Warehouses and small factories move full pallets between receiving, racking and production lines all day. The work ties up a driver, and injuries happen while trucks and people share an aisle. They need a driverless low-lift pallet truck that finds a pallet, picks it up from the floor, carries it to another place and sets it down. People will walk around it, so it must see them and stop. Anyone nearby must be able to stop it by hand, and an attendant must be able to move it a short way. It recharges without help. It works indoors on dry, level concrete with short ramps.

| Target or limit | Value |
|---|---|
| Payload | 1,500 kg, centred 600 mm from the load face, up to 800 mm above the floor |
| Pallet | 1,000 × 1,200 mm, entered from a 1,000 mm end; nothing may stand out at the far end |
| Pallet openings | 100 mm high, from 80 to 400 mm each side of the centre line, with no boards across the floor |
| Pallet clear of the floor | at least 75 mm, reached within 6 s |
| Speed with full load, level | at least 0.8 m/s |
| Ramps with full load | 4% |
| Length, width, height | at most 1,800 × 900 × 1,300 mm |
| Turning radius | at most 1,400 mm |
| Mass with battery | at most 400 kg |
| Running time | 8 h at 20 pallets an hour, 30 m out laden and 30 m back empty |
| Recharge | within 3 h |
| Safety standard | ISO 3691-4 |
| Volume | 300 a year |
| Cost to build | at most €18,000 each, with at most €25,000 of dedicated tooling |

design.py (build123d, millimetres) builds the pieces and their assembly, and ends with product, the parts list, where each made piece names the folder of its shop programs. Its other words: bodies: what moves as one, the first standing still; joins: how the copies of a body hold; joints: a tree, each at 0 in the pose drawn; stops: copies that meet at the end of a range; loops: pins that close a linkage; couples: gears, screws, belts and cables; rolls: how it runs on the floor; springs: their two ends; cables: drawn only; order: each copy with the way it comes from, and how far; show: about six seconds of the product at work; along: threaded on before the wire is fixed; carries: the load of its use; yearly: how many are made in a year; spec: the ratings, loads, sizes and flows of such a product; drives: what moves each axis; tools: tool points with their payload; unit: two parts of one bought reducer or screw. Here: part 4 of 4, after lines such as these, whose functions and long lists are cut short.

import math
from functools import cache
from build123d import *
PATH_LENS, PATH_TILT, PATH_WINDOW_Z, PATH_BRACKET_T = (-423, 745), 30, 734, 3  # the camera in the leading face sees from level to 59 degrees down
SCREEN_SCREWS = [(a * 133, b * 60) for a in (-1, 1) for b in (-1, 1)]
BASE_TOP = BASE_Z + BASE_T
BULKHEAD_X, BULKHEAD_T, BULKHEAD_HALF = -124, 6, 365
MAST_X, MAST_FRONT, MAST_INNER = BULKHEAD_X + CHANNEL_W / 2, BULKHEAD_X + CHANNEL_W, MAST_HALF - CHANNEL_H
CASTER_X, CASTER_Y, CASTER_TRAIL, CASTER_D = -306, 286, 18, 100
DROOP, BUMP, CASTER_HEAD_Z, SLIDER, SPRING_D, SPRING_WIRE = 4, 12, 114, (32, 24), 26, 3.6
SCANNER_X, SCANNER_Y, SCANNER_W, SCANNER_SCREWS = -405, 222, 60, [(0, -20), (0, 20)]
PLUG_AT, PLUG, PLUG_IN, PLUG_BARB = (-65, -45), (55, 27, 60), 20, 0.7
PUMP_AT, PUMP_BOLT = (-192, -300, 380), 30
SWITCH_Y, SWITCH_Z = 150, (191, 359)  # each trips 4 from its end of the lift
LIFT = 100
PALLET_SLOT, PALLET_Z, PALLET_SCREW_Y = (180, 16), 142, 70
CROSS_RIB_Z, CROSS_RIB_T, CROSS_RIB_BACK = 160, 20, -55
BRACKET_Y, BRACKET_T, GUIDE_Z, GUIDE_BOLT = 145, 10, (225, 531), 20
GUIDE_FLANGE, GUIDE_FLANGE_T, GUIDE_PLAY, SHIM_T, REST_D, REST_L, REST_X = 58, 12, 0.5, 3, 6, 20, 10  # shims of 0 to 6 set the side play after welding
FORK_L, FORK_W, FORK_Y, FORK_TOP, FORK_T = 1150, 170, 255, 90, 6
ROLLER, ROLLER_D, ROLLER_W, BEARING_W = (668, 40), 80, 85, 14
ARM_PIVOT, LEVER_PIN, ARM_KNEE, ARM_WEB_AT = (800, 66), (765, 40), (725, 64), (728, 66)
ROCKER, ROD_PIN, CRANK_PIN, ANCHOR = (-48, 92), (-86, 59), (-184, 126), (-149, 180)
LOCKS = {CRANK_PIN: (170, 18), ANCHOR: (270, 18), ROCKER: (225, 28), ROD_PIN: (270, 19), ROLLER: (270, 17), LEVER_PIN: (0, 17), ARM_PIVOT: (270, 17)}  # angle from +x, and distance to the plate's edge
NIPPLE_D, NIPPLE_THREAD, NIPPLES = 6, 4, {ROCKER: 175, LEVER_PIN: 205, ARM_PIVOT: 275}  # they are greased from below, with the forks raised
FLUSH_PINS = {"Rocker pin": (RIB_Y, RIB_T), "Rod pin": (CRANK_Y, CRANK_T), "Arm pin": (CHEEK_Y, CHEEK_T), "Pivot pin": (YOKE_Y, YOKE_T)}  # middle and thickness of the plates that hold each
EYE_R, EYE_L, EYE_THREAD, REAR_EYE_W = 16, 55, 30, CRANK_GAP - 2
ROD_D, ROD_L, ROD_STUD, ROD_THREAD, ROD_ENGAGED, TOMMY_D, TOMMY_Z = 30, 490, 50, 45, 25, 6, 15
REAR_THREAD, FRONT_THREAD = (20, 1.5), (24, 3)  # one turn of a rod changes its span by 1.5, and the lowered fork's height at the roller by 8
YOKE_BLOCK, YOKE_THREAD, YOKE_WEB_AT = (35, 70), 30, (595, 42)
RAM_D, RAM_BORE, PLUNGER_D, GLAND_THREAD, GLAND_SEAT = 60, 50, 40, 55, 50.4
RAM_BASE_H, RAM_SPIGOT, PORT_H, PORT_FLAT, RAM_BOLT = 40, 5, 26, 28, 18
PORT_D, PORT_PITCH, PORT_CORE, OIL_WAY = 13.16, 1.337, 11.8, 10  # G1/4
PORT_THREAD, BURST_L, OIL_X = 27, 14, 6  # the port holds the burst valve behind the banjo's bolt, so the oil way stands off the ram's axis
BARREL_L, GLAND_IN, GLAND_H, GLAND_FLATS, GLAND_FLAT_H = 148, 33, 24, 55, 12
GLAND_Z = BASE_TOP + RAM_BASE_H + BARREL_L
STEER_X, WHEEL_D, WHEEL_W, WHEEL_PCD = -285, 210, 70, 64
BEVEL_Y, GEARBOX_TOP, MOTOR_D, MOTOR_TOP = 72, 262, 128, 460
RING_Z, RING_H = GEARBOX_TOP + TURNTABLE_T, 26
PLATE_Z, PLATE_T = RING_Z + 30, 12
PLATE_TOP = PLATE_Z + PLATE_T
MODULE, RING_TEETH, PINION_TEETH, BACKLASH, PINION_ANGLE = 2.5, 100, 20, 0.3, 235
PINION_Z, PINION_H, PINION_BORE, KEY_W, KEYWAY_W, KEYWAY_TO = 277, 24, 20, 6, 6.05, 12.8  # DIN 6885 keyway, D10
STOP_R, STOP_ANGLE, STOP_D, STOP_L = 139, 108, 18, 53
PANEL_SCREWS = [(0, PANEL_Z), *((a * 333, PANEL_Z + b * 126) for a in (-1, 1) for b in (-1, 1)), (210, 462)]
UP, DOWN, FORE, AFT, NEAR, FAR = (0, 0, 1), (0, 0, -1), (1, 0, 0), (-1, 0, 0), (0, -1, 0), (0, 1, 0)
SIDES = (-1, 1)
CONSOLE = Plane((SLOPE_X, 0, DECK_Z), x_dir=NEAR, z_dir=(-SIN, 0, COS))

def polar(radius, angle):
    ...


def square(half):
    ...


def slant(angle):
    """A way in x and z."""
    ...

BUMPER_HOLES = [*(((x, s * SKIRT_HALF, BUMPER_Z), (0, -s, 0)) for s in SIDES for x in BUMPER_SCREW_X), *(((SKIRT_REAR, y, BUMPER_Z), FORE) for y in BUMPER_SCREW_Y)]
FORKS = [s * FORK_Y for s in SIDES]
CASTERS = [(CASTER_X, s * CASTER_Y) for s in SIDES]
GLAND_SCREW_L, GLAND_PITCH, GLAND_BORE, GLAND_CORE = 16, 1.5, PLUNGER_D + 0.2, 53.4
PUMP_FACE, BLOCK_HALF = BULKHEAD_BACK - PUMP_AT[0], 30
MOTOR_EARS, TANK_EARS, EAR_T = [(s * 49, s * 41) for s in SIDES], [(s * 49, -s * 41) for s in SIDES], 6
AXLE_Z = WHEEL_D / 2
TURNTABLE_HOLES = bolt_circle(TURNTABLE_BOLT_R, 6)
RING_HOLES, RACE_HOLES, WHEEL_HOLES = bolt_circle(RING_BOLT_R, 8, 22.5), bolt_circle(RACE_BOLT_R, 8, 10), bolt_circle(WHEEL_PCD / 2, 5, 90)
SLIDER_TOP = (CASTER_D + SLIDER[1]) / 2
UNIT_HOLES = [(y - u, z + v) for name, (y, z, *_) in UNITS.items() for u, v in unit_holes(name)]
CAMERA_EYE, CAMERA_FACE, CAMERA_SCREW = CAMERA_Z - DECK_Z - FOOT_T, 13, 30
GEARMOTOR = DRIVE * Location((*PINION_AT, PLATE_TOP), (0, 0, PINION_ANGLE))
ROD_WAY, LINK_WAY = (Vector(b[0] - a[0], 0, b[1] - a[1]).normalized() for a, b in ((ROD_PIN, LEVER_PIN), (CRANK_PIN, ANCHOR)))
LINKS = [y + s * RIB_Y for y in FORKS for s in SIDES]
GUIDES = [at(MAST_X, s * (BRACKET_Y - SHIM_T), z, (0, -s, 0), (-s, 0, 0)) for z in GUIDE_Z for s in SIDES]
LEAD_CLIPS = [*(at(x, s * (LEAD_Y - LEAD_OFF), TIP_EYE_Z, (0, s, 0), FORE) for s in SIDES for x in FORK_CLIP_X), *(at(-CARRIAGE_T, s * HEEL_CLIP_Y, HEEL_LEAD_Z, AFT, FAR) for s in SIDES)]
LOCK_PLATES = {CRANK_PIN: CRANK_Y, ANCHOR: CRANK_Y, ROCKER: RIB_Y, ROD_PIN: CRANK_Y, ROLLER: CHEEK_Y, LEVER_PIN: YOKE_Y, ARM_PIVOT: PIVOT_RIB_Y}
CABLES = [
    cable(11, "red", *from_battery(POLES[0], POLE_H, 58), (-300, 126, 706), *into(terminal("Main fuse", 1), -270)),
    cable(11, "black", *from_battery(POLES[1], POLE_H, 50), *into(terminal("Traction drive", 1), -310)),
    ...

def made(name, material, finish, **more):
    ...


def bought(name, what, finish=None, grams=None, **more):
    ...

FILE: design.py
def thread(male, d, pitch, start, way, length):
    return {"male": male, "d": d, "pitch": pitch, "from": list(Vector(start)), "to": list(Vector(start) + Vector(way) * length)}


def tapped(d, way, length, *starts):
    return [thread(False, d, {4: 0.7, 5: 0.8, 6: 1, 8: 1.25, 10: 1.5}[d], p, way, length) for p in starts]


def copies(name, *numbers):
    return [f"{name}-{k}" for k in numbers]


def first(name, count):
    return copies(name, *range(1, count + 1))


def pair(name, side):
    """The two copies of a piece that belong to the near (1) or the far (2) side."""
    return copies(name, 2 * side - 1, 2 * side)


def ones(*names):
    return [f"{name}-1" for name in names]


def join(how, one, *others):
    return [[one, other, how] for other in others]


def put(names, way=None, travel=40, **more):
    return {"put": [names] if isinstance(names, str) else list(names), **({"from": list(way), "travel": travel} if way else {}), **more}


def group(name, *steps):
    return {"group": name, "steps": list(steps)}


def inward(names, travel=30):
    """A near and a far copy, each put in from its own side."""
    return [put(name, way, travel) for name, way in zip(names, (NEAR, FAR))]


def hinge(name, on, where, axis, **more):
    return {"name": name, "type": "hinge", "on": on, "moves": name, "at": list(where), "axis": list(axis), **more}


def spot(point, y):
    return [point[0], y, point[1]]


BLACK, BLUE, ZINC, CASE = "#222222 paint", "#2d82f7", "zinc steel", "dark grey paint"
S355, S235, DC01, CRMO = "structural steel S355", "mild steel S235", "steel DC01", "alloy steel 42CrMo4"
DRIVE_UNIT = "upright drive unit: 24 V 1.3 kW 3000 rpm motor, helical and bevel gearbox 35:1, 8 N m spring brake with hand release, safety encoder"
STEER_UNIT = "steering servo 24 V 400 W with absolute safety encoder and planetary gearbox 25:1"
POWER_UNIT = "hydraulic power unit: 24 V 0.8 kW motor, 0.5 cm3 gear pump, 160 bar, with check, relief, lowering and flow control valves and 1 l tank"
CASTER = "spring-loaded twin-wheel swivel caster 100 x 25, polyurethane, 400 kg, 22 N/mm, 360 N at its height of 150"
WHEEL, SLEWING = "polyurethane drive wheel 210 x 70", "four-point slewing ring 136 x 255 with a pilot, module 2.5, 100 teeth"
PACK = "LiFePO4 battery 25.6 V 100 Ah, 200 A, 300 A for 30 s, with protection board, thermistors, CAN and a shrouded socket"
LOOM = "modular heavy-duty connector, size 24, with signal, Ethernet and coaxial inserts"
COMBINED, TOUCH = "combined roller bearing 52.5 on a flange plate", "10 inch panel touch screen 24 V 8 W"
STOP, JOG, EYE = "emergency stop button 22 mm, two NC contacts, 24 V 2 A", "two-axis jog stick 22 mm, 24 V", "panel-mount wide-angle Ethernet camera 24 V 3 W"
M22 = [thread(True, 22, 1, (0, 0, 0), DOWN, 16)]
SIDE_NAMES = list(enumerate(("near", "far"), 1))
CLIPS = {pin: pair("Circlip", k) for k, pin in enumerate(["Short pin-1", *first("Crank pin", 4)], 1)}
DRIVE_PARTS = [*ones("Drive gearbox", "Drive motor", "Drive brake", "Drive encoder", "Output seal"), *first("Output bearing", 2)]
UNIT_NAMES = [*ones("Main fuse", "Converter fuse", "Dock fuse", "Charge fuse", "Pump fuse", "Steering fuse", "Isolator", "Loom socket", "Supply diodes", "Precharge unit", "Traction drive", "Steering drive", "Converter", "Safety controller", "Vehicle controller", "Vision computer", "Router"), *first("Contactor", 3)]
OUTWARD, INSIDE = tuple(CONSOLE.z_dir), tuple(-CONSOLE.z_dir)


def kept(pin):
    return [pin, *CLIPS[pin]]


def clipped(pin):
    """A circlip comes from below onto each end."""
    return [{"put": [clip], "path": [[0, 6 * s, 0], [0, 0, -60]]} for clip, s in zip(CLIPS[pin], SIDES)]


def lock(point, k):
    """The set screw of the near (1) or the far (2) pin at this point."""
    return f"Lock screw-{2 * list(LOCK_PLATES).index(point) + k}"


def nipple(point, k):
    return f"Grease nipple-{2 * [*NIPPLES, ROD_PIN].index(point) + k}"


def pinned(pin, point, k, way=FAR, travel=110):
    return [put(pin, way, travel), put(lock(point, k), slant(LOCKS[point][0]), 25)]


def nippled(k, *points):
    return [put(nipple(point, k), slant(NIPPLES[point]), 10) for point in points]

def linkage(k, side):
    """The steps that build one side's arm, push rod, crank, links and fork on the bench. Arm, yoke, crank and fork are welded on mandrels, then reamed."""
    outer, inner = (pair(name, k) for name in ("Bearing outer ring", "Bearing inner ring"))
    return [
        group(f"{side} roller", put(f"Load roller-{k}"), put([outer[0], inner[0]], NEAR), put(f"Bearing spacer-{k}", FAR, 85), put([outer[1], inner[1]], FAR)),
        group(f"{side} rear eye", put(f"Rear rod eye-{k}"), *inward(pair("Eye bush", k)), put(nipple(ROD_PIN, k), Vector(FAR).cross(ROD_WAY), 10)),
        group(f"{side} yoke", put(f"Yoke block-{k}"), *inward(pair("Yoke cheek", k)), put(f"Yoke web-{k}", UP)),
        group(f"{side} rod", put(f"Push rod-{k}"), *(put(name, ROD_WAY * s, 60) for names in ((f"Rod nut-{k}", f"Coarse rod nut-{k}"), (f"@{side} rear eye", f"@{side} yoke")) for name, s in zip(names, SIDES))),
        group(f"{side} arm", put(f"Arm cheek-{2 * k - 1}"), put([f"Arm web-{k}", *pair("Arm sleeve", k)], FAR), put(f"Arm cheek-{2 * k}", FAR), put(pair("Arm bush", 2 * k - 1), NEAR, 30), put(pair("Arm bush", 2 * k), FAR, 30),
              *nippled(k, LEVER_PIN, ARM_PIVOT), put(f"@{side} roller", DOWN, 80), put(pair("Roller washer", k), DOWN, 60), *pinned(f"Arm pin-{k}", ROLLER, k, FAR, 130)),
        group(f"{side} crank", put(f"Crank plate-{2 * k - 1}"), put([f"Crank web-{k}", f"Crank sleeve-{k}"], FAR), put(f"Crank plate-{2 * k}", FAR), *inward(pair("Crank bush", k), 35),
              *nippled(k, ROCKER), *pinned(f"Crank pin-{k}", CRANK_PIN, k, FAR, 120)),
        *(group(f"link {n}", put(f"Link-{n}"), put(pair("Link bush", n), FAR)) for n in (2 * k - 1, 2 * k)),
        group(f"{side} linkage", put(f"@{side} rod"), put(f"@{side} arm", UP, 80), *pinned(f"Pivot pin-{k}", LEVER_PIN, k, FAR, 150), put(f"@{side} crank", UP, 70), *pinned(f"Rod pin-{k}", ROD_PIN, k)),
        group(f"{side} fork", put(f"Fork-{k}"), put([f"Sensor holder-{k}", f"Nose rib-{k}", *pair("Pivot rib", k)], DOWN), put(f"Nose band-{k}", DOWN), put([f"Fork rib-{k}", f"Inner fork rib-{k}"], DOWN, 280)),
    ]


product = {
    "name": "Autonomous pallet jack",
    "yearly": 300,
    "pieces": {name: piece for entry in (
        *(made(name, S355, BLACK) for name in (
            "Base plate", "Near mast channel", "Far mast channel", "Mast head", "Anchor lug", "Chassis rib", "Carriage plate", "Carriage cap", "Cross rib", "Roller bracket", "Ram lug", "Fork rib", "Inner fork rib",
            "Pivot rib", "Nose rib", "Crank plate", "Crank web", "Link", "Yoke cheek", "Yoke web", "Arm cheek", "Arm web", "Crank sleeve", "Arm sleeve", "Sensor holder", "Turntable", "Stop pin")),
        *(made(name, S355, BLACK) for name in ("Fork", "Inner heel box", "Outer heel box")),  # S355MC, the cold-forming grade, which takes a bend of one thickness
        *(made(name, S235, BLACK) for name in ("Skirt", "Apron", "Battery tray", "Tray leg", "Camera bracket", "Carriage side", "Nose band", "Housing foot")),
        *(made(name, DC01, BLACK) for name in ("Shell", "Deck", "Housing wall", "Housing front", "Housing lid", "Mast cover")),
        *(made(name, S235, ZINC) for name in ("Battery clamp", "Camera plate", "Scanner hood", "Bearing spacer")),
        *(made(name, CRMO, "blackened steel") for name in ("Short pin", "Crank pin", *FLUSH_PINS, "Steering pinion")),
        made("Bulkhead", S355, BLACK, threads=[thread(False, 12, 1, (BULKHEAD_X, SWITCH_Y, z), AFT, BULKHEAD_T) for z in SWITCH_Z]),
        made("Suspension plate", S355, BLACK, threads=[thread(False, 12, 1, (0, STOP_R, 0), UP, PLATE_T)]),
        made("Ram base", S355, BLACK, threads=[thread(False, PORT_D, PORT_PITCH, (-PORT_FLAT, 0, PORT_H), FORE, PORT_THREAD)]),
        made("Gear guard", DC01, ZINC),
        *(made(name, DC01, f"{BLUE} paint") for name in ("Blue cover", "Isolator cup")),
        made("Light diffuser", "acrylic", "#9be05a plastic"),
        made("Camera window", "acrylic", "clear"),
        made("Rear rod eye", CRMO, ZINC, threads=[thread(False, *REAR_THREAD, (EYE_L, 0, 0), AFT, EYE_THREAD)]),
        made("Push rod", CRMO, "blackened steel", threads=[thread(True, *size, (0, 0, s * ROD_L / 2), (0, 0, -s), ROD_THREAD) for s, size in zip(SIDES, (REAR_THREAD, FRONT_THREAD))]),
        made("Yoke block", S355, BLACK, threads=[thread(False, *FRONT_THREAD, (0, 0, 0), UP, YOKE_THREAD)]),
        made("Ram barrel", S355, BLACK, threads=[thread(False, GLAND_THREAD, GLAND_PITCH, (0, 0, BARREL_L), DOWN, GLAND_SCREW_L + 1)]),
        made("Ram gland", "steel C45", "blackened steel", threads=[thread(True, GLAND_THREAD, GLAND_PITCH, (0, 0, -3), DOWN, GLAND_SCREW_L - 3)]),
        made("Ram plunger", "steel C45", "chrome"),
        made("Drive post", "steel C45", "blackened steel"),
        made("Charging block", "acetal (POM)", "black plastic"),
        made("Charging contact", "copper", "copper"),
        made("Electronics plate", "aluminium 5052-H32", "aluminium"),
        made("IO board", "FR4", "green plastic"),

        bought("Light strip", "flexible LED strip 24 V 12 W in a silicone sleeve", "white plastic", 60, material="silicone"),
        bought("Diffuser tape", "clear double-sided foam tape 15 x 1", "clear", 14, material="foam"),
        bought("Bumper", "two-channel safety edge 34 x 25, EPDM on a curved aluminium rail", "#222222 plastic", 1300, threads=[t for p, way in BUMPER_HOLES for t in tapped(5, -Vector(way), 10, p)]),
        bought("Shell screw", "ISO7380 M6x10", finish="stainless steel"),
        bought("Cover spacer", "self-adhesive spacer washer 6.6 x 16 x 2", "black plastic", 0.4, material="PA6"),
        bought("Touch screen", TOUCH, "aluminium", 950, threads=tapped(4, UP, 6, *SCREEN_SCREWS)),
        bought("Screen glass", TOUCH, "#303030 plastic", 220),
        bought("Stop switch", STOP, "chrome", 70, threads=M22),
        bought("Stop button", STOP, "#f02020 plastic", 25),
        bought("Jog stick", JOG, "chrome", 70, threads=M22),
        bought("Jog knob", JOG, "white plastic", 5),
        *(entry for name, colour in (("Start", "green"), ("Reset", "yellow")) for entry in (
            bought(f"{name} switch", f"{colour} push button 22 mm, 24 V 2 A", "chrome", 45, threads=M22), bought(f"{name} button", f"{colour} push button 22 mm, 24 V 2 A", f"{colour} plastic", 2))),
        bought("Sounder", "panel sounder 22 mm, 24 V 1 W", "black plastic", 25, threads=M22),
        bought("Key switch", "key switch 22 mm, 24 V 2 A", "chrome", 60, threads=M22),
        bought("Ring nut", "ring nut M22 x 1", "chrome", 5, threads=[thread(False, 22, 1, (0, 0, 0), UP, 4)]),
        bought("Antenna", "blade antenna for Wi-Fi and 5G on an SMA bulkhead socket", "#222222 plastic", 40, threads=[thread(True, 6.35, 0.706, (0, 0, 0), DOWN, 14)]),
        bought("Antenna nut", "SMA nut 1/4-36", "brass", 0.4, threads=[thread(False, 6.35, 0.706, (0, 0, 0), UP, 2)]),
        bought("Ceiling camera", EYE, "#222222 plastic", 90, threads=[thread(True, 40, 1.5, (0, 0, 0), DOWN, 16)]),
        bought("Ceiling lens", EYE, "clear", 4),
        bought("Camera nut", "lock nut M40 x 1.5", "black plastic", 6, threads=[thread(False, 40, 1.5, (0, 0, 0), UP, 5)]),
        bought("Fan", "fan 80 x 25, 24 V 2 W", "black plastic", 85),
        bought("Fan guard", "wire finger guard 80 x 80, holes 71.5", "chrome", 14),
        bought("Guide stub", COMBINED, "steel", 430, threads=tapped(8, UP, GUIDE_FLANGE_T, *square(GUIDE_BOLT))),
        bought("Guide shim", "pack of slotted distance plates 0.5 and 1.0 for a combined roller's flange", ZINC, 57),
        bought("Rest pin", "slotted spring pin 6 x 20 (ISO 8752)", "blackened steel", 3),
        bought("Guide roller", COMBINED, "steel", 200),
        *(bought(name, "wrapped POM-lined bush with grease pockets 20 x 23 x 25", "bronze", 18) for name in ("Arm bush", "Eye bush")),
        bought("Crank bush", "wrapped POM-lined bush with grease pockets 20 x 23 x 30", "bronze", 22),
        bought("Grease nipple", "cone grease nipple M6 x 1, short thread", ZINC, 2.5, threads=[thread(True, NIPPLE_D, 1, (0, 0, 0), DOWN, NIPPLE_THREAD)]),
        bought("Link bush", "wrapped PTFE-lined bush 20 x 23 x 10", "bronze", 8),
        bought("Circlip", "DIN 471 circlip 20 x 1.2", "blackened steel", 1.3, flexible=True),
        bought("Load roller", "hard polyurethane load roller 80 x 85, 1000 kg, seats 47", f"{BLUE} plastic", 1030),
        bought("Bearing outer ring", "BEARING 6204"),
        bought("Bearing inner ring", "BEARING 6204"),
        bought("Roller washer", "nylon shim washer 20 x 28 x 1", "white plastic", 0.4, material="PA6"),
        bought("Guide band", "guide band 40 x 43 x 9.7, cut from tape", "grey plastic", 4, material="PTFE", flexible=True),
        bought("Rod seal", "U-cup rod seal 40 x 48 x 6", "black rubber", 3, material="rubber NBR"),
        bought("Wiper", "rod wiper 40 x 46 x 4, 7 over its lip", "black rubber", 2, material="rubber NBR"),
        bought("Gland O-ring", "ORING 47x2", material="rubber NBR"),
        bought("Burst valve", "hose-burst valve G1/4 to screw into a port, at most 14 long, set to shut at 4 l/min", ZINC, 10, threads=[thread(True, PORT_D, PORT_PITCH, (0, 0, 0), UP, BURST_L)]),
        bought("Banjo", "G1/4 banjo hose end with hollow bolt and bonded seals", ZINC, 110, threads=[thread(True, PORT_D, PORT_PITCH, (0, 0, 0), DOWN, 11)]),
        bought("Valve block", POWER_UNIT, "aluminium", 2600, threads=[*tapped(10, AFT, 18, *((PUMP_FACE, s * PUMP_BOLT, 0) for s in SIDES)), thread(False, PORT_D, PORT_PITCH, (42, 50, 0), NEAR, 13),
               *tapped(6, DOWN, 14, *((*p, BLOCK_HALF) for p in MOTOR_EARS)), *tapped(6, UP, 14, *((*p, -BLOCK_HALF) for p in TANK_EARS))]),
        bought("Pump motor", POWER_UNIT, CASE, 5200),
        bought("Oil tank", POWER_UNIT, "white plastic", 1100),
        bought("Drive gearbox", DRIVE_UNIT, CASE, 9500, threads=tapped(8, DOWN, 16, *((*p, GEARBOX_TOP) for p in TURNTABLE_HOLES))),
        bought("Drive motor", DRIVE_UNIT, "aluminium", 7700),
        bought("Drive rotor", DRIVE_UNIT, "steel", 3800),
        bought("Drive brake", DRIVE_UNIT, ZINC, 1100),
        bought("Drive encoder", DRIVE_UNIT, "black plastic", 120),
        bought("Bevel shaft", DRIVE_UNIT, "steel", 1700),
        bought("Drive output", DRIVE_UNIT, "steel", 2300, threads=tapped(10, UP, 14, *((*p, 10) for p in WHEEL_HOLES))),
        bought("Output bearing", DRIVE_UNIT, "steel", 220),  # tapered roller bearings 32007
        bought("Output seal", DRIVE_UNIT, "black rubber", 20, material="rubber NBR"),
        bought("Wheel hub", WHEEL, CASE, 3800),
        bought("Drive tyre", WHEEL, f"{BLUE} plastic", 850),
        bought("Slewing gear", SLEWING, "steel", 4100),
        bought("Slewing race", SLEWING, "steel", 2500, threads=tapped(8, DOWN, 18, *((*p, PLATE_Z - RING_Z) for p in RACE_HOLES))),
        bought("Steering gearbox", STEER_UNIT, "aluminium", 1500),
        bought("Steering motor", STEER_UNIT, "black paint", 1100),
        bought("Steering rotor", STEER_UNIT, "steel", 400),
        bought("Steering output", STEER_UNIT, "steel", 900, threads=tapped(6, UP, 18, (0, 0, PINION_Z - PLATE_TOP + 0.5))),
        bought("Pinion key", "DIN 6885 key 6 x 6 x 18", "steel", 5),
        bought("Pinion washer", "large washer 6.4 x 30 x 1.5", ZINC, 8),
        bought("Caster plate", CASTER, ZINC, 1200),
        bought("Caster swivel", CASTER, ZINC, 1000),
        bought("Caster slider", CASTER, ZINC, 140),
        bought("Caster spring", CASTER, "blackened steel", 50),
        bought("Caster hub", CASTER, "#e8e8e8 paint", 620),
        bought("Caster tyre", CASTER, f"{BLUE} plastic", 90),
        bought("Battery", PACK, CASE, 21000),
        bought("Battery plug", "shrouded two-pole plug 48 V 250 A, with latches and CAN pins", "red plastic", 180),
        bought("Riser grommet", "oval cable grommet 34 x 16, for 12 mm plate", "black rubber", 4, material="rubber EPDM"),
        bought("Loop grommet", "oval cable grommet 70 x 22, for 6 mm plate", "black rubber", 4, material="rubber EPDM"),
        bought("Lead bush", "push-in cable bush 8 x 5", "black plastic", 0.3, material="PA6"),
        bought("Cable clip", "bonded cable clip for a 3 mm lead", "black plastic", 0.5, material="PA6"),
        bought("Cable lug", "crimp lug 16 mm2, M8", "copper", 9),
        *(bought(name, "fuse holder with 30 A 58 V bolt-down fuse", "black plastic", 45) for name in ("Converter fuse", "Dock fuse")),
        *(bought(name, "fuse holder with 80 A 58 V bolt-down fuse", "black plastic", 45) for name in ("Charge fuse", "Pump fuse")),
        bought("Steering fuse", "fuse holder with 60 A 58 V bolt-down fuse", "black plastic", 45),
        bought("Main fuse", "fuse holder with 200 A 80 V strip fuse", "black plastic", 120),
        bought("Isolator", "battery isolator switch 48 V 250 A, with extension and lockable handle", "red plastic", 480),
        bought("Contactor", "DC contactor 250 A, coil 24 V 8 W", "black plastic", 560),
        bought("Precharge unit", "precharge relay with 10 ohm 50 W resistor, coil 24 V 1 W", "aluminium", 160),
        bought("Supply diodes", "double diode module 60 V 30 A, common cathode", "black plastic", 90),
        bought("Loom socket", LOOM, "aluminium", 320),
        bought("Loom plug", LOOM, "aluminium", 340),
        bought("Traction drive", "motor controller 24 V 150 A peak, with logic supply, brake output, safe torque off and CAN", "aluminium", 1400),
        bought("Steering drive", "servo drive 24 V 60 A peak, with logic supply, safe torque off and CAN", "aluminium", 650),
        bought("Converter", "isolated DC converter 24 V to 24 V 12 A, with remote switch input", "aluminium", 600),
        bought("Safety controller", "safety controller 24 V 5 W, PL d, with speed monitor for two encoders and two-channel relay outputs 24 V 4 A", "yellow plastic", 550),
        bought("Vehicle controller", "vehicle controller 24 V 10 W, CAN and Ethernet", CASE, 550),
        bought("Vision computer", "fanless vision computer 24 V 30 W", CASE, 1200),
        bought("Router", "5G, Wi-Fi and Bluetooth router 24 V 6 W", CASE, 260),
        bought("Depth camera", "Ethernet depth camera 24 V 4 W, 10 m", CASE, 160, threads=tapped(4, UP, 9, *((0, s * CAMERA_SCREW) for s in SIDES))),
        bought("Scanner", "safety laser scanner 24 V 4 W, 270 degrees, 10 m", "black plastic", 250, threads=tapped(4, UP, 11, *SCANNER_SCREWS)),
        bought("Flank sensor", "wide-angle time-of-flight sensor 24 V 1 W, 2 m", "black plastic", 40),
        bought("Proximity switch", "inductive proximity switch M12 x 1, 24 V, 4 mm", "chrome", 25, threads=[thread(True, 12, 1, (0, 0, 0), UP, 57)]),
        bought("Tip sensor", "photoelectric sensor M8 x 1, 24 V", "chrome", 12, threads=[thread(True, 8, 1, (0, 0, 0), UP, 39)]),
        bought("Pallet sensor", "time-of-flight sensor bar 24 V 2 W", "black plastic", 220, threads=tapped(5, DOWN, 13, *((-26, s * PALLET_SCREW_Y, CROSS_RIB_Z) for s in SIDES))),
        bought("Junction box", "three-way sensor junction box 24 V", "black plastic", 90),
        *(bought(name, size) for size, names in {  # screws in tapped holes, the gland and the burst valve are set with medium thread locker, which has no join of its own
            "ISO7380 M6x10": ("Cover screw",), "ISO7380 M5x10": ("Mast screw", "Head screw", "Guard screw"), "ISO7380 M5x12": ("Bumper screw",), "ISO4762 M5x30": ("Sensor screw",),
            "ISO7380 M5x20": ("Block screw",), "ISO7380 M4x6": ("Screen screw", "Housing screw"), "ISO7380 M4x35": ("Fan screw",), "ISO10642 M8x25": ("Turntable screw",), "ISO10642 M4x10": ("Camera screw",),
            "ISO4762 M10x25": ("Wheel screw",), "ISO4762 M10x20": ("Pump screw",), "ISO4762 M10x16": ("Caster screw",), "ISO4762 M8x25": ("Ram screw", "Slewing screw", "Guide screw"),
            "ISO4017 M6x35": ("Levelling screw",), "ISO4762 M6x20": ("Gearmotor screw",), "ISO4762 M6x16": ("Pinion screw", "Plate screw", "Flange screw"), "ISO4762 M6x10": ("Clamp screw",),
            "ISO4762 M4x10": ("Unit screw", "Box screw", "Scanner screw", "Bracket screw"), "ISO4762 M3x8": ("Board screw",), "ISO4035 M20x1.5": ("Rod nut",), "ISO4035 M24": ("Coarse rod nut",),
            "ISO7040 M20": ("Post nut",), "ISO7040 M8": ("Lug nut",), "ISO10511 M4": ("Fan nut",), "ISO4762 M4x45": ("Flank screw",), "ISO4026 M5x12": ("Lock screw",), "ISO4032 M6": ("Levelling nut",),
            "ISO4032 M8": ("Contact nut",), "ISO4035 M12x1": ("Switch nut",), "ISO4035 M8x1": ("Sensor nut",), "CLINCH M6": ("Clinch nut",), "STANDOFF M3x16": ("Standoff",),
        }.items() for name in names),
    ) for name, piece in entry.items()},

    "bodies": {
        "frame": ["Base plate-1"],
        "carriage": [*ones("Carriage plate", "Carriage cap", "Cross rib", "Ram plunger", "Pallet sensor", "Junction box"), *kept("Short pin-1"), *copies("Pivot pin", 3, 4),
                     *(lock(point, k) for point in (ROCKER, ARM_PIVOT) for k in (1, 2)),
                     *(c for name in ("Carriage side", "Roller bracket", "Inner heel box", "Outer heel box", "Ram lug", "Fork", "Fork rib", "Inner fork rib", "Nose band", "Nose rib", "Rocker pin", "Sensor holder",
                                      "Tip sensor", "Sensor screw", "Box screw") for c in first(name, 2)),
                     *(c for name in ("Pivot rib", "Guide stub", "Guide shim", "Sensor nut") for c in first(name, 4)), *first("Guide screw", 16), *first("Rest pin", 8), *first("Cable clip", len(LEAD_CLIPS))],
        **{f"guide roller {k}": [f"Guide roller-{k}"] for k in range(1, 5)},
        **{f"link {k}": [f"Link-{k}", *pair("Link bush", k)] for k in range(1, 5)},
        **{f"{side} {name}": members for k, side in SIDE_NAMES for name, members in {
            "crank": [*(f"{name}-{k}" for name in ("Crank web", "Crank sleeve", "Rod pin")), *pair("Crank plate", k), *pair("Crank bush", k), *kept(f"Crank pin-{k}"), lock(CRANK_PIN, k), lock(ROD_PIN, k), nipple(ROCKER, k)],
            "rod": [*(f"{name}-{k}" for name in ("Push rod", "Rear rod eye", "Rod nut", "Coarse rod nut", "Yoke block", "Yoke web", "Pivot pin")), *pair("Eye bush", k), *pair("Yoke cheek", k), lock(LEVER_PIN, k), nipple(ROD_PIN, k)],
            "arm": [*(f"{name}-{k}" for name in ("Arm web", "Arm pin", "Bearing spacer")), *(c for name in ("Arm cheek", "Arm sleeve", "Bearing inner ring", "Roller washer") for c in pair(name, k)),
                    *pair("Arm bush", 2 * k - 1), *pair("Arm bush", 2 * k), lock(ROLLER, k), nipple(LEVER_PIN, k), nipple(ARM_PIVOT, k)],
            "roller": [f"Load roller-{k}", *pair("Bearing outer ring", k)],
            "caster": [f"Caster swivel-{k}", f"Caster spring-{k}"],
            "suspension": [f"Caster slider-{k}"],
            "caster wheel": [f"Caster hub-{k}", *pair("Caster tyre", k)],
        }.items()},
        "steering": [*DRIVE_PARTS, *ones("Turntable", "Slewing gear"), *first("Turntable screw", 6), *first("Slewing screw", 8)],
        "pinion": ones("Steering pinion", "Steering output", "Pinion key", "Pinion washer", "Pinion screw"),
        "steering rotor": ["Steering rotor-1"],
        "drive wheel": [*ones("Wheel hub", "Drive tyre", "Drive output"), *first("Wheel screw", 5)],
        "bevel shaft": ["Bevel shaft-1"],
        "drive rotor": ["Drive rotor-1"],
    },

    "joins": [  # welds are MAG fillets on the frames, and TIG seams on the sheet
        # No bead lies where the linkage passes: pivot ribs take a fillet of 4 on their inner side, left out from x = 710 to 815; crank sleeves are welded on their upper three quarters;
        # anchor lugs are welded to the bulkhead on top and on the side away from their link. Fillets stop 5 short of flank sensors, riser grommet, pallet sensor, junction box and sensor nuts
        *join("weld", "Base plate-1", *ones("Skirt", "Apron", "Bulkhead", "Near mast channel", "Far mast channel"), *first("Anchor lug", 4), *first("Tray leg", 2)),
        *join("weld", "Bulkhead-1", *first("Anchor lug", 4)), *join("weld", "Battery tray-1", *first("Tray leg", 2)),
        *(j for rib in first("Chassis rib", 2) for j in join("weld", rib, *ones("Base plate", "Apron", "Skirt"))),
        *(j for channel in ones("Near mast channel", "Far mast channel") for j in join("weld", channel, "Bulkhead-1", "Mast head-1")),
        *join("weld", "Shell-1", "Deck-1", "Camera bracket-1"), *join("press", "Shell-1", *first("Clinch nut", 2)), *join("glue", "Shell-1", "Diffuser tape-1", "Light strip-1", "Camera window-3"),
        ["Diffuser tape-1", "Light diffuser-1", "glue"], *join("glue", "Skirt-1", *first("Cover spacer", 2)), ["Blue cover-1", "Isolator cup-1", "weld"],
        *join("weld", "Housing wall-1", *ones("Housing foot", "Housing front", "Housing lid")), ["Housing wall-1", "Camera window-1", "glue"], ["Housing front-1", "Camera window-2", "glue"],
        *join("weld", "Carriage plate-1", *ones("Carriage cap", "Cross rib"), *first("Carriage side", 2), *first("Roller bracket", 2), *first("Ram lug", 2), *first("Fork", 2), *first("Fork rib", 2), *first("Inner fork rib", 2)),
        *join("weld", "Carriage cap-1", *first("Roller bracket", 2), *first("Ram lug", 2), *first("Carriage side", 2)),
        *join("weld", "Cross rib-1", *first("Ram lug", 2), *first("Roller bracket", 2)),
        *(j for k in (1, 2) for j in (
            *join("weld", f"Inner heel box-{k}", "Carriage plate-1", f"Roller bracket-{k}", f"Inner fork rib-{k}"), *join("weld", f"Outer heel box-{k}", "Carriage plate-1", f"Fork rib-{k}", f"Inner fork rib-{k}"),
            *join("press", f"Roller bracket-{k}", *pair("Rest pin", 2 * k - 1), *pair("Rest pin", 2 * k)))),
        *(j for k in (1, 2) for j in (
            *join("weld", f"Fork-{k}", f"Nose band-{k}", f"Nose rib-{k}", f"Sensor holder-{k}", f"Fork rib-{k}", f"Inner fork rib-{k}", *pair("Pivot rib", k)),
            *(j for tie in (f"Crank web-{k}", f"Crank sleeve-{k}") for j in join("weld", tie, *pair("Crank plate", k))), *join("press", f"Crank sleeve-{k}", *pair("Crank bush", k)),
            *(j for tie in (f"Arm web-{k}", *pair("Arm sleeve", k)) for j in join("weld", tie, *pair("Arm cheek", k))),
            *(j for n, sleeve in enumerate(pair("Arm sleeve", k), 4 * k - 3) for j in join("press", sleeve, *copies("Arm bush", n, n + 2))),
            *join("weld", f"Yoke block-{k}", *pair("Yoke cheek", k)), *join("weld", f"Yoke web-{k}", *pair("Yoke cheek", k)),
            *join("press", f"Rear rod eye-{k}", *pair("Eye bush", k)), *join("press", f"Load roller-{k}", *pair("Bearing outer ring", k)))),
        *(j for k in range(1, 5) for j in (*join("press", f"Link-{k}", *pair("Link bush", k)), *join("press", f"Arm cheek-{k}", *pair("Arm bush", k)), *join("press", f"Crank plate-{k}", f"Crank bush-{k}"))),
        *(j for pin, clips in CLIPS.items() for j in join("snap", pin, *clips)),
        ["Battery-1", "Battery plug-1", "snap"], ["Touch screen-1", "Screen glass-1", "glue"], ["Ceiling camera-1", "Ceiling lens-1", "glue"],
        ["Ram base-1", "Ram barrel-1", "weld"], ["Steering output-1", "Pinion key-1", "press"],
        *join("weld", "Suspension plate-1", *first("Stop pin", 2)),
        *join("press", "Electronics plate-1", *first("Standoff", 4)), ["Skirt-1", "Lead bush-1", "press"],
        *([on, f"Cable clip-{k}", "glue"] for k, on in enumerate((*copies("Fork", 1, 1, 1, 1, 2, 2, 2, 2), *copies("Carriage plate", 1, 1)), 1)),
    ],

    "joints": [
        hinge("steering", "frame", (STEER_X, 0, RING_Z + 14), UP, range=[-95, 95]),
        hinge("pinion", "frame", GEARMOTOR.position, UP),
        hinge("steering rotor", "frame", GEARMOTOR.position + (0, 0, 135), UP),
        hinge("drive wheel", "steering", (STEER_X, 0, AXLE_Z), FAR),
        hinge("bevel shaft", "steering", (STEER_X, BEVEL_Y, 200), UP),
        hinge("drive rotor", "steering", (STEER_X, 0, 350), UP),
        {"name": "lift", "type": "slide", "on": "frame", "moves": "carriage", "at": [MAST_X, 0, GLAND_Z], "axis": UP, "range": [0, LIFT]},
        *(hinge(f"guide roller {k}", "carriage", (place * Pos(0, 0, GUIDE_FLANGE_T + 13)).position, FAR) for k, place in enumerate(GUIDES, 1)),
        *(joint for (k, side), y, (x, caster_y) in zip(SIDE_NAMES, FORKS, CASTERS) for joint in (
            hinge(f"{side} crank", "carriage", spot(ROCKER, y), FAR),
            *(hinge(f"link {n}", f"{side} crank", spot(CRANK_PIN, LINKS[n - 1]), FAR) for n in (2 * k - 1, 2 * k)),
            hinge(f"{side} rod", f"{side} crank", spot(ROD_PIN, y), FAR),
            hinge(f"{side} arm", "carriage", spot(ARM_PIVOT, y), FAR),
            hinge(f"{side} roller", f"{side} arm", spot(ROLLER, y), FAR),
            hinge(f"{side} caster", "frame", (x, caster_y, 127), UP),
            {"name": f"{side} suspension", "type": "slide", "on": f"{side} caster", "moves": f"{side} suspension", "at": [x - CASTER_TRAIL, caster_y, CASTER_D / 2], "axis": UP, "range": [-DROOP, BUMP]},
            hinge(f"{side} caster wheel", f"{side} suspension", (x - CASTER_TRAIL, caster_y, CASTER_D / 2), FAR))),
    ],
    "loops": [*({"between": [f"link {k}", "frame"], "at": spot(ANCHOR, y), "axis": FAR} for k, y in enumerate(LINKS, 1)),
              *({"between": [f"{side} rod", f"{side} arm"], "at": spot(LEVER_PIN, y), "axis": FAR} for (k, side), y in zip(SIDE_NAMES, FORKS))],
    "couples": [
        {"follows": "pinion", "drive": "steering", "ratio": -RING_TEETH / PINION_TEETH, "between": ["Steering pinion-1", "Slewing gear-1"]},
        {"follows": "steering rotor", "drive": "pinion", "ratio": 25, "between": ["Steering rotor-1", "Steering output-1"], "unit": True},
        {"follows": "bevel shaft", "drive": "drive wheel", "ratio": 7, "between": ["Bevel shaft-1", "Drive output-1"], "unit": True},
        {"follows": "drive rotor", "drive": "bevel shaft", "ratio": -5, "between": ["Drive rotor-1", "Bevel shaft-1"], "unit": True},
    ],
    "stops": [
        {"joint": "lift", "at": 0, "between": ["Ram plunger-1", "Ram base-1"]},
        {"joint": "lift", "at": LIFT, "between": ["Ram plunger-1", "Ram gland-1"]},
        *({"joint": f"{side} suspension", "at": end, "between": [f"Caster slider-{k}", f"Caster swivel-{k}"]} for k, side in SIDE_NAMES for end in (-DROOP, BUMP)),
    ],
    "springs": [{"copy": f"Caster spring-{k}", "from": [f"{side} suspension", [x - CASTER_TRAIL, y, SLIDER_TOP]], "to": [f"{side} caster", [x - CASTER_TRAIL, y, CASTER_HEAD_Z]]} for (k, side), (x, y) in zip(SIDE_NAMES, CASTERS)],
    "rolls": {"along": FORE, "driven_by": "drive wheel", "wheels": [
        ["drive wheel", "Drive tyre-1"], *([f"{side} roller", f"Load roller-{k}"] for k, side in SIDE_NAMES), *([f"{side} caster wheel", *pair("Caster tyre", k)] for k, side in SIDE_NAMES)]},
    "drives": [
        {"joint": "drive wheel", "by": ["Drive motor-1", "Drive rotor-1"], "rated": 134, "peak": 300, "speed": 514, "brake": True},  # 4.14 N m x 35 x 0.93
        {"joint": "steering", "by": ["Steering motor-1", "Steering rotor-1"], "rated": 140, "peak": 400, "speed": 90},  # 1.27 N m x 25 x 5 x 0.88
        {"joint": "lift", "by": ["Ram gland-1", "Ram plunger-1"], "rated": 20000, "peak": 20000, "speed": 20, "brake": True},
    ],
    "tools": [{"on": "Fork-1", "at": [600, 0, FORK_TOP], "payload_kg": 1500}],
    # Raised and laden, the drive wheel carries 3.9 kN. A ramp of 5% asks 123 N m of it, and, forks downhill, a friction of 0.37. The truck tips at a load centre of 920.
    "carries": [{"on": first("Fork", 2), "newtons": 14715}],
    "cables": CABLES,

    "order": [
        put("Base plate-1"), put("Apron-1", DOWN), put(first("Chassis rib", 2), DOWN), put("Skirt-1", AFT, 400), put("Bulkhead-1", UP),
        put([*first("Anchor lug", 4), *first("Tray leg", 2)], UP), put("Battery tray-1", UP), put(ones("Near mast channel", "Far mast channel"), FORE, 80), put("Mast head-1", UP),
        *(put(name, in_place="opened") for name in ones("Riser grommet", "Loop grommet")),  # squeezed into their slots
        put("Lead bush-1", NEAR, 20), put("Bumper-1", AFT, 420), *(put(f"Bumper screw-{k}", way, 20) for k, (_, way) in enumerate(BUMPER_HOLES, 1)),
        put(first("Flank sensor", 2), DOWN, 150), put(first("Flank screw", 4), DOWN, 60),
        group("charging block", put("Charging block-1"), put(first("Charging contact", 2), FAR), put(first("Contact nut", 2), NEAR), put(copies("Contact nut", 3, 4), NEAR)),
        put("@charging block", FAR), put(first("Block screw", 2), FAR), put(first("Cable lug", 2), NEAR, 20), put(first("Lug nut", 2), NEAR, 20),
        group("power unit", put("Valve block-1"), put("Pump motor-1", UP), put(first("Flange screw", 2), UP, 170), put("Oil tank-1", DOWN), put(pair("Flange screw", 2), DOWN, 150), put("Banjo-2", FAR, 20)),
        put("@power unit", AFT, 350), put(first("Pump screw", 2), FORE),
        put(first("Drive post", 4), UP, 50), put(first("Post nut", 4), DOWN), *(step for k, way in ((1, NEAR), (2, FAR)) for step in pinned(f"Crank pin-{2 + k}", ANCHOR, k, way)),
        *(group(f"{side} scanner", put(f"Scanner hood-{k}"), put(f"Scanner-{k}", DOWN), put(pair("Scanner screw", k), UP)) for k, side in SIDE_NAMES),
        put(first("Levelling screw", 6), DOWN), put(first("Levelling nut", 6), UP), put("@near scanner", UP, 100), put("@far scanner", UP, 100), put(copies("Levelling nut", *range(7, 13)), UP),

        *(step for k, side in SIDE_NAMES for step in linkage(k, side)),
        group("gland", put("Ram gland-1"), *(put(name, in_place="opened") for name in ones("Guide band", "Rod seal", "Wiper", "Gland O-ring"))),  # the inner rings are folded into their grooves
        group("ram", put("Ram base-1"), put("Ram barrel-1", UP), put("Burst valve-1", AFT), put("Ram plunger-1", UP, 160), put("@gland", UP, 130)),  # the valve goes in once the weld has cooled; the ram is filled and bled on the bench, first standing with its base up, then tipped with its port upward
        group("carriage", put("Carriage plate-1"), put(first("Ram lug", 2), AFT), put(first("Roller bracket", 2), AFT), put("Carriage cap-1", AFT, 120), put("@near fork", DOWN, 290), put("@far fork", DOWN, 290),
              put(["Cross rib-1", *first("Inner heel box", 2), *first("Outer heel box", 2)], AFT, 130), put(first("Carriage side", 2), AFT, 60),
              *(step for (k, side), middle in zip(SIDE_NAMES, (FAR, NEAR)) for step in (put(f"@{side} linkage", DOWN, 160), *pinned(f"Pivot pin-{2 + k}", ARM_PIVOT, k, FAR, 170), *pinned(f"Rocker pin-{k}", ROCKER, k, middle))),
              put(first("Rest pin", 2), NEAR, 25), put(copies("Rest pin", 5, 6), FAR, 25), put(copies("Sensor nut", 3, 4), DOWN),
              *({"put": [name], "path": [[-45, 0, 0], [0, 0, -50]]} for name in first("Tip sensor", 2)), *({"put": [name], "path": [[-25, 0, 0], [0, 0, -50]]} for name in first("Sensor nut", 2)),
              put(first("Cable clip", 8), DOWN, 70), put(copies("Cable clip", 9, 10), AFT),
              put("Pallet sensor-1", AFT), put(first("Sensor screw", 2), UP, 35), put("Junction box-1", NEAR), put(first("Box screw", 2), NEAR, 20), put("@ram", AFT, 100), put("Short pin-1", FAR, 70), *inward(CLIPS["Short pin-1"], 10)),
        put("@carriage", FORE, 250),
        *(put([f"Guide stub-{k}", f"Guide roller-{k}"], UP, 800) for k in (1, 2)), put(first("Guide shim", 2), UP, 800), put(copies("Rest pin", 3, 4), NEAR, 25), put(copies("Rest pin", 7, 8), FAR, 25),
        *(put([f"Guide stub-{k}", f"Guide roller-{k}"], UP, 500) for k in (3, 4)), put(copies("Guide shim", 3, 4), UP, 500), put(first("Guide screw", 8), NEAR), put(copies("Guide screw", *range(9, 17)), FAR),
        put(first("Ram screw", 2), DOWN), put("Banjo-1", AFT, 60),  # the guided carriage has set the ram's foot
        *({"put": [f"@link {k}"], "path": [[0, 16 * s, 0], [0, 0, -200]]} for k, s in enumerate(SIDES * 2, 1)),
        *(step for pin in first("Crank pin", 4) for step in clipped(pin)),
        put("Proximity switch-1", AFT), put("Switch nut-1", AFT, 70),

        *(put([*(f"Caster {name}-{k}" for name in ("plate", "swivel", "slider", "spring", "hub")), *pair("Caster tyre", k)], DOWN, 160) for k in (1, 2)),
        put(copies("Caster screw", 1, 3, 4, 6, 7, 8), DOWN, 160), {"put": copies("Caster screw", 2, 5), "path": [[0, 0, -20], [-16, 0, 0], [0, 0, -130]]},
        group("suspension", put("Suspension plate-1"), put(first("Stop pin", 2), DOWN)),
        group("gearmotor", put(ones("Steering gearbox", "Steering motor", "Steering rotor", "Steering output")), put("Pinion key-1", (*polar(1, PINION_ANGLE + 180 / PINION_TEETH), 0), 10)),
        group("drive", put([*DRIVE_PARTS, *ones("Drive rotor", "Bevel shaft", "Drive output")]), put(ones("Wheel hub", "Drive tyre"), NEAR, 140), put(first("Wheel screw", 5), NEAR),
              put("Turntable-1", UP, 270), put(first("Turntable screw", 6), UP), put(ones("Slewing gear", "Slewing race"), UP, 260), put(first("Slewing screw", 8), UP),
              put("@suspension", UP, 270), put(copies("Slewing screw", *range(9, 17)), UP), put("@gearmotor", UP, 60), put(first("Gearmotor screw", 4), UP),
              put("Steering pinion-1", DOWN), put("Pinion washer-1", DOWN), put("Pinion screw-1", DOWN), put("Gear guard-1", AFT, 110), put(first("Guard screw", 2), AFT), put("Proximity switch-3", UP, 50), put("Switch nut-3", UP)),
        put("@drive", UP, 980), put(copies("Post nut", 5, 6, 7, 8), UP), put("Proximity switch-2", AFT), put("Switch nut-2", AFT, 70),

        group("electronics", put("Electronics plate-1"), put(first("Standoff", 4), FORE), put(UNIT_NAMES, AFT), put(first("Unit screw", len(UNIT_HOLES)), AFT), put("IO board-1", AFT), put(first("Board screw", 4), AFT)),
        put("@electronics", AFT, 320), put(first("Plate screw", len(PANEL_SCREWS)), AFT),
        group("cameras", put("Camera plate-1"), put(first("Depth camera", 2), UP), put(first("Camera screw", 4), DOWN)),

        put("@cameras", UP), put(first("Head screw", 2), UP), put("Mast cover-1", UP, 420), put(first("Mast screw", 2), FORE),

        group("housing", put("Housing foot-1"), put("Housing wall-1", UP), put("Housing front-1", FORE), put("Housing lid-1", UP),
              {"put": ["Camera window-1"], "path": [[15, 0, 0], [0, 0, -70]]}, {"put": ["Camera window-2"], "path": [[-15, 0, 0], [0, 0, -170]]}),
        group("shell", put("Shell-1"), put("Deck-1", UP), put("Camera bracket-1", FORE), put(first("Clinch nut", 2), FORE), put("Diffuser tape-1", AFT, 160), put("Light diffuser-1", AFT, 160), {"put": ["Light strip-1"], "path": [[70, 0, 0], [0, 0, -660]]},
              {"put": ["Camera window-3"], "path": [[20, 0, 14], [50, 0, 30], [0, 0, -660]]}, {"put": ["Depth camera-3"], "path": [[70, 0, 42], [0, 0, -660]]},
              put(first("Bracket screw", 2), slant(PATH_TILT - 90), 20),
              put("@housing", UP, 130), put(first("Housing screw", 2), DOWN), put(ones("Touch screen", "Screen glass"), OUTWARD), put(first("Screen screw", 4), INSIDE),
              *(put(names, OUTWARD, 50) for names in (*(copies("Stop switch", k) + copies("Stop button", k) for k in (1, 2)), ones("Jog stick", "Jog knob"), ones("Start switch", "Start button"), ones("Reset switch", "Reset button"))),
              put(first("Ring nut", 5), INSIDE), put(ones("Sounder", "Key switch"), FAR), put(copies("Ring nut", 6, 7), NEAR), put(first("Antenna", 2), UP), put(first("Antenna nut", 2), DOWN),
              put(ones("Ceiling camera", "Ceiling lens"), UP, 50), put("Camera nut-1", DOWN), put("Fan-1", NEAR), put(first("Fan screw", 4), FAR), put("Fan guard-1", NEAR), put(first("Fan nut", 4), NEAR)),
        put("@shell", UP, 920), put(copies("Mast screw", 3, 4), FORE), *inward(first("Shell screw", 2)), put(first("Cover spacer", 2), AFT),
        put("Loom plug-1", AFT, 240), put("Battery-1", AFT, 320), put("Battery clamp-1", AFT, 340), put(first("Clamp screw", 2), AFT, 20),  # through the service opening
        {"put": ["Battery plug-1"], "path": [[0, 0, PLUG_IN + 4], [-150, 0, 0]]},
        group("cover", put("Blue cover-1"), put("Isolator cup-1", FORE)), put("@cover", AFT, 200), put(first("Cover screw", 4), AFT),
    ],

    "show": [
        {"move": {"drive wheel": 300}, "seconds": 1.3},
        {"move": {"lift": LIFT}, "seconds": 1.4},
        {"move": {"drive wheel": 0}, "seconds": 1.3},
        {"move": {"steering": 70}, "seconds": 0.8},
        {"move": {"steering": 0}, "seconds": 0.8},
        {"move": {"lift": 0}, "seconds": 1},
    ],
    "spec": {"size": [1610, 796, 1178], "grams": 335000, "volts": 25.6, "run_hours": 8,
             "loads": [{"in": "Ram barrel-1", "bar": 160}],
             "flows": [{"of": "oil", "bar": 160, "in": [MAST_X - PORT_FLAT - 26, -28, BASE_TOP + PORT_H], "out": [MAST_X + (PLUNGER_D + RAM_BORE) / 4, 0, GLAND_Z - 60], "open": {"lift": 0}, "bore": 6}]},
}
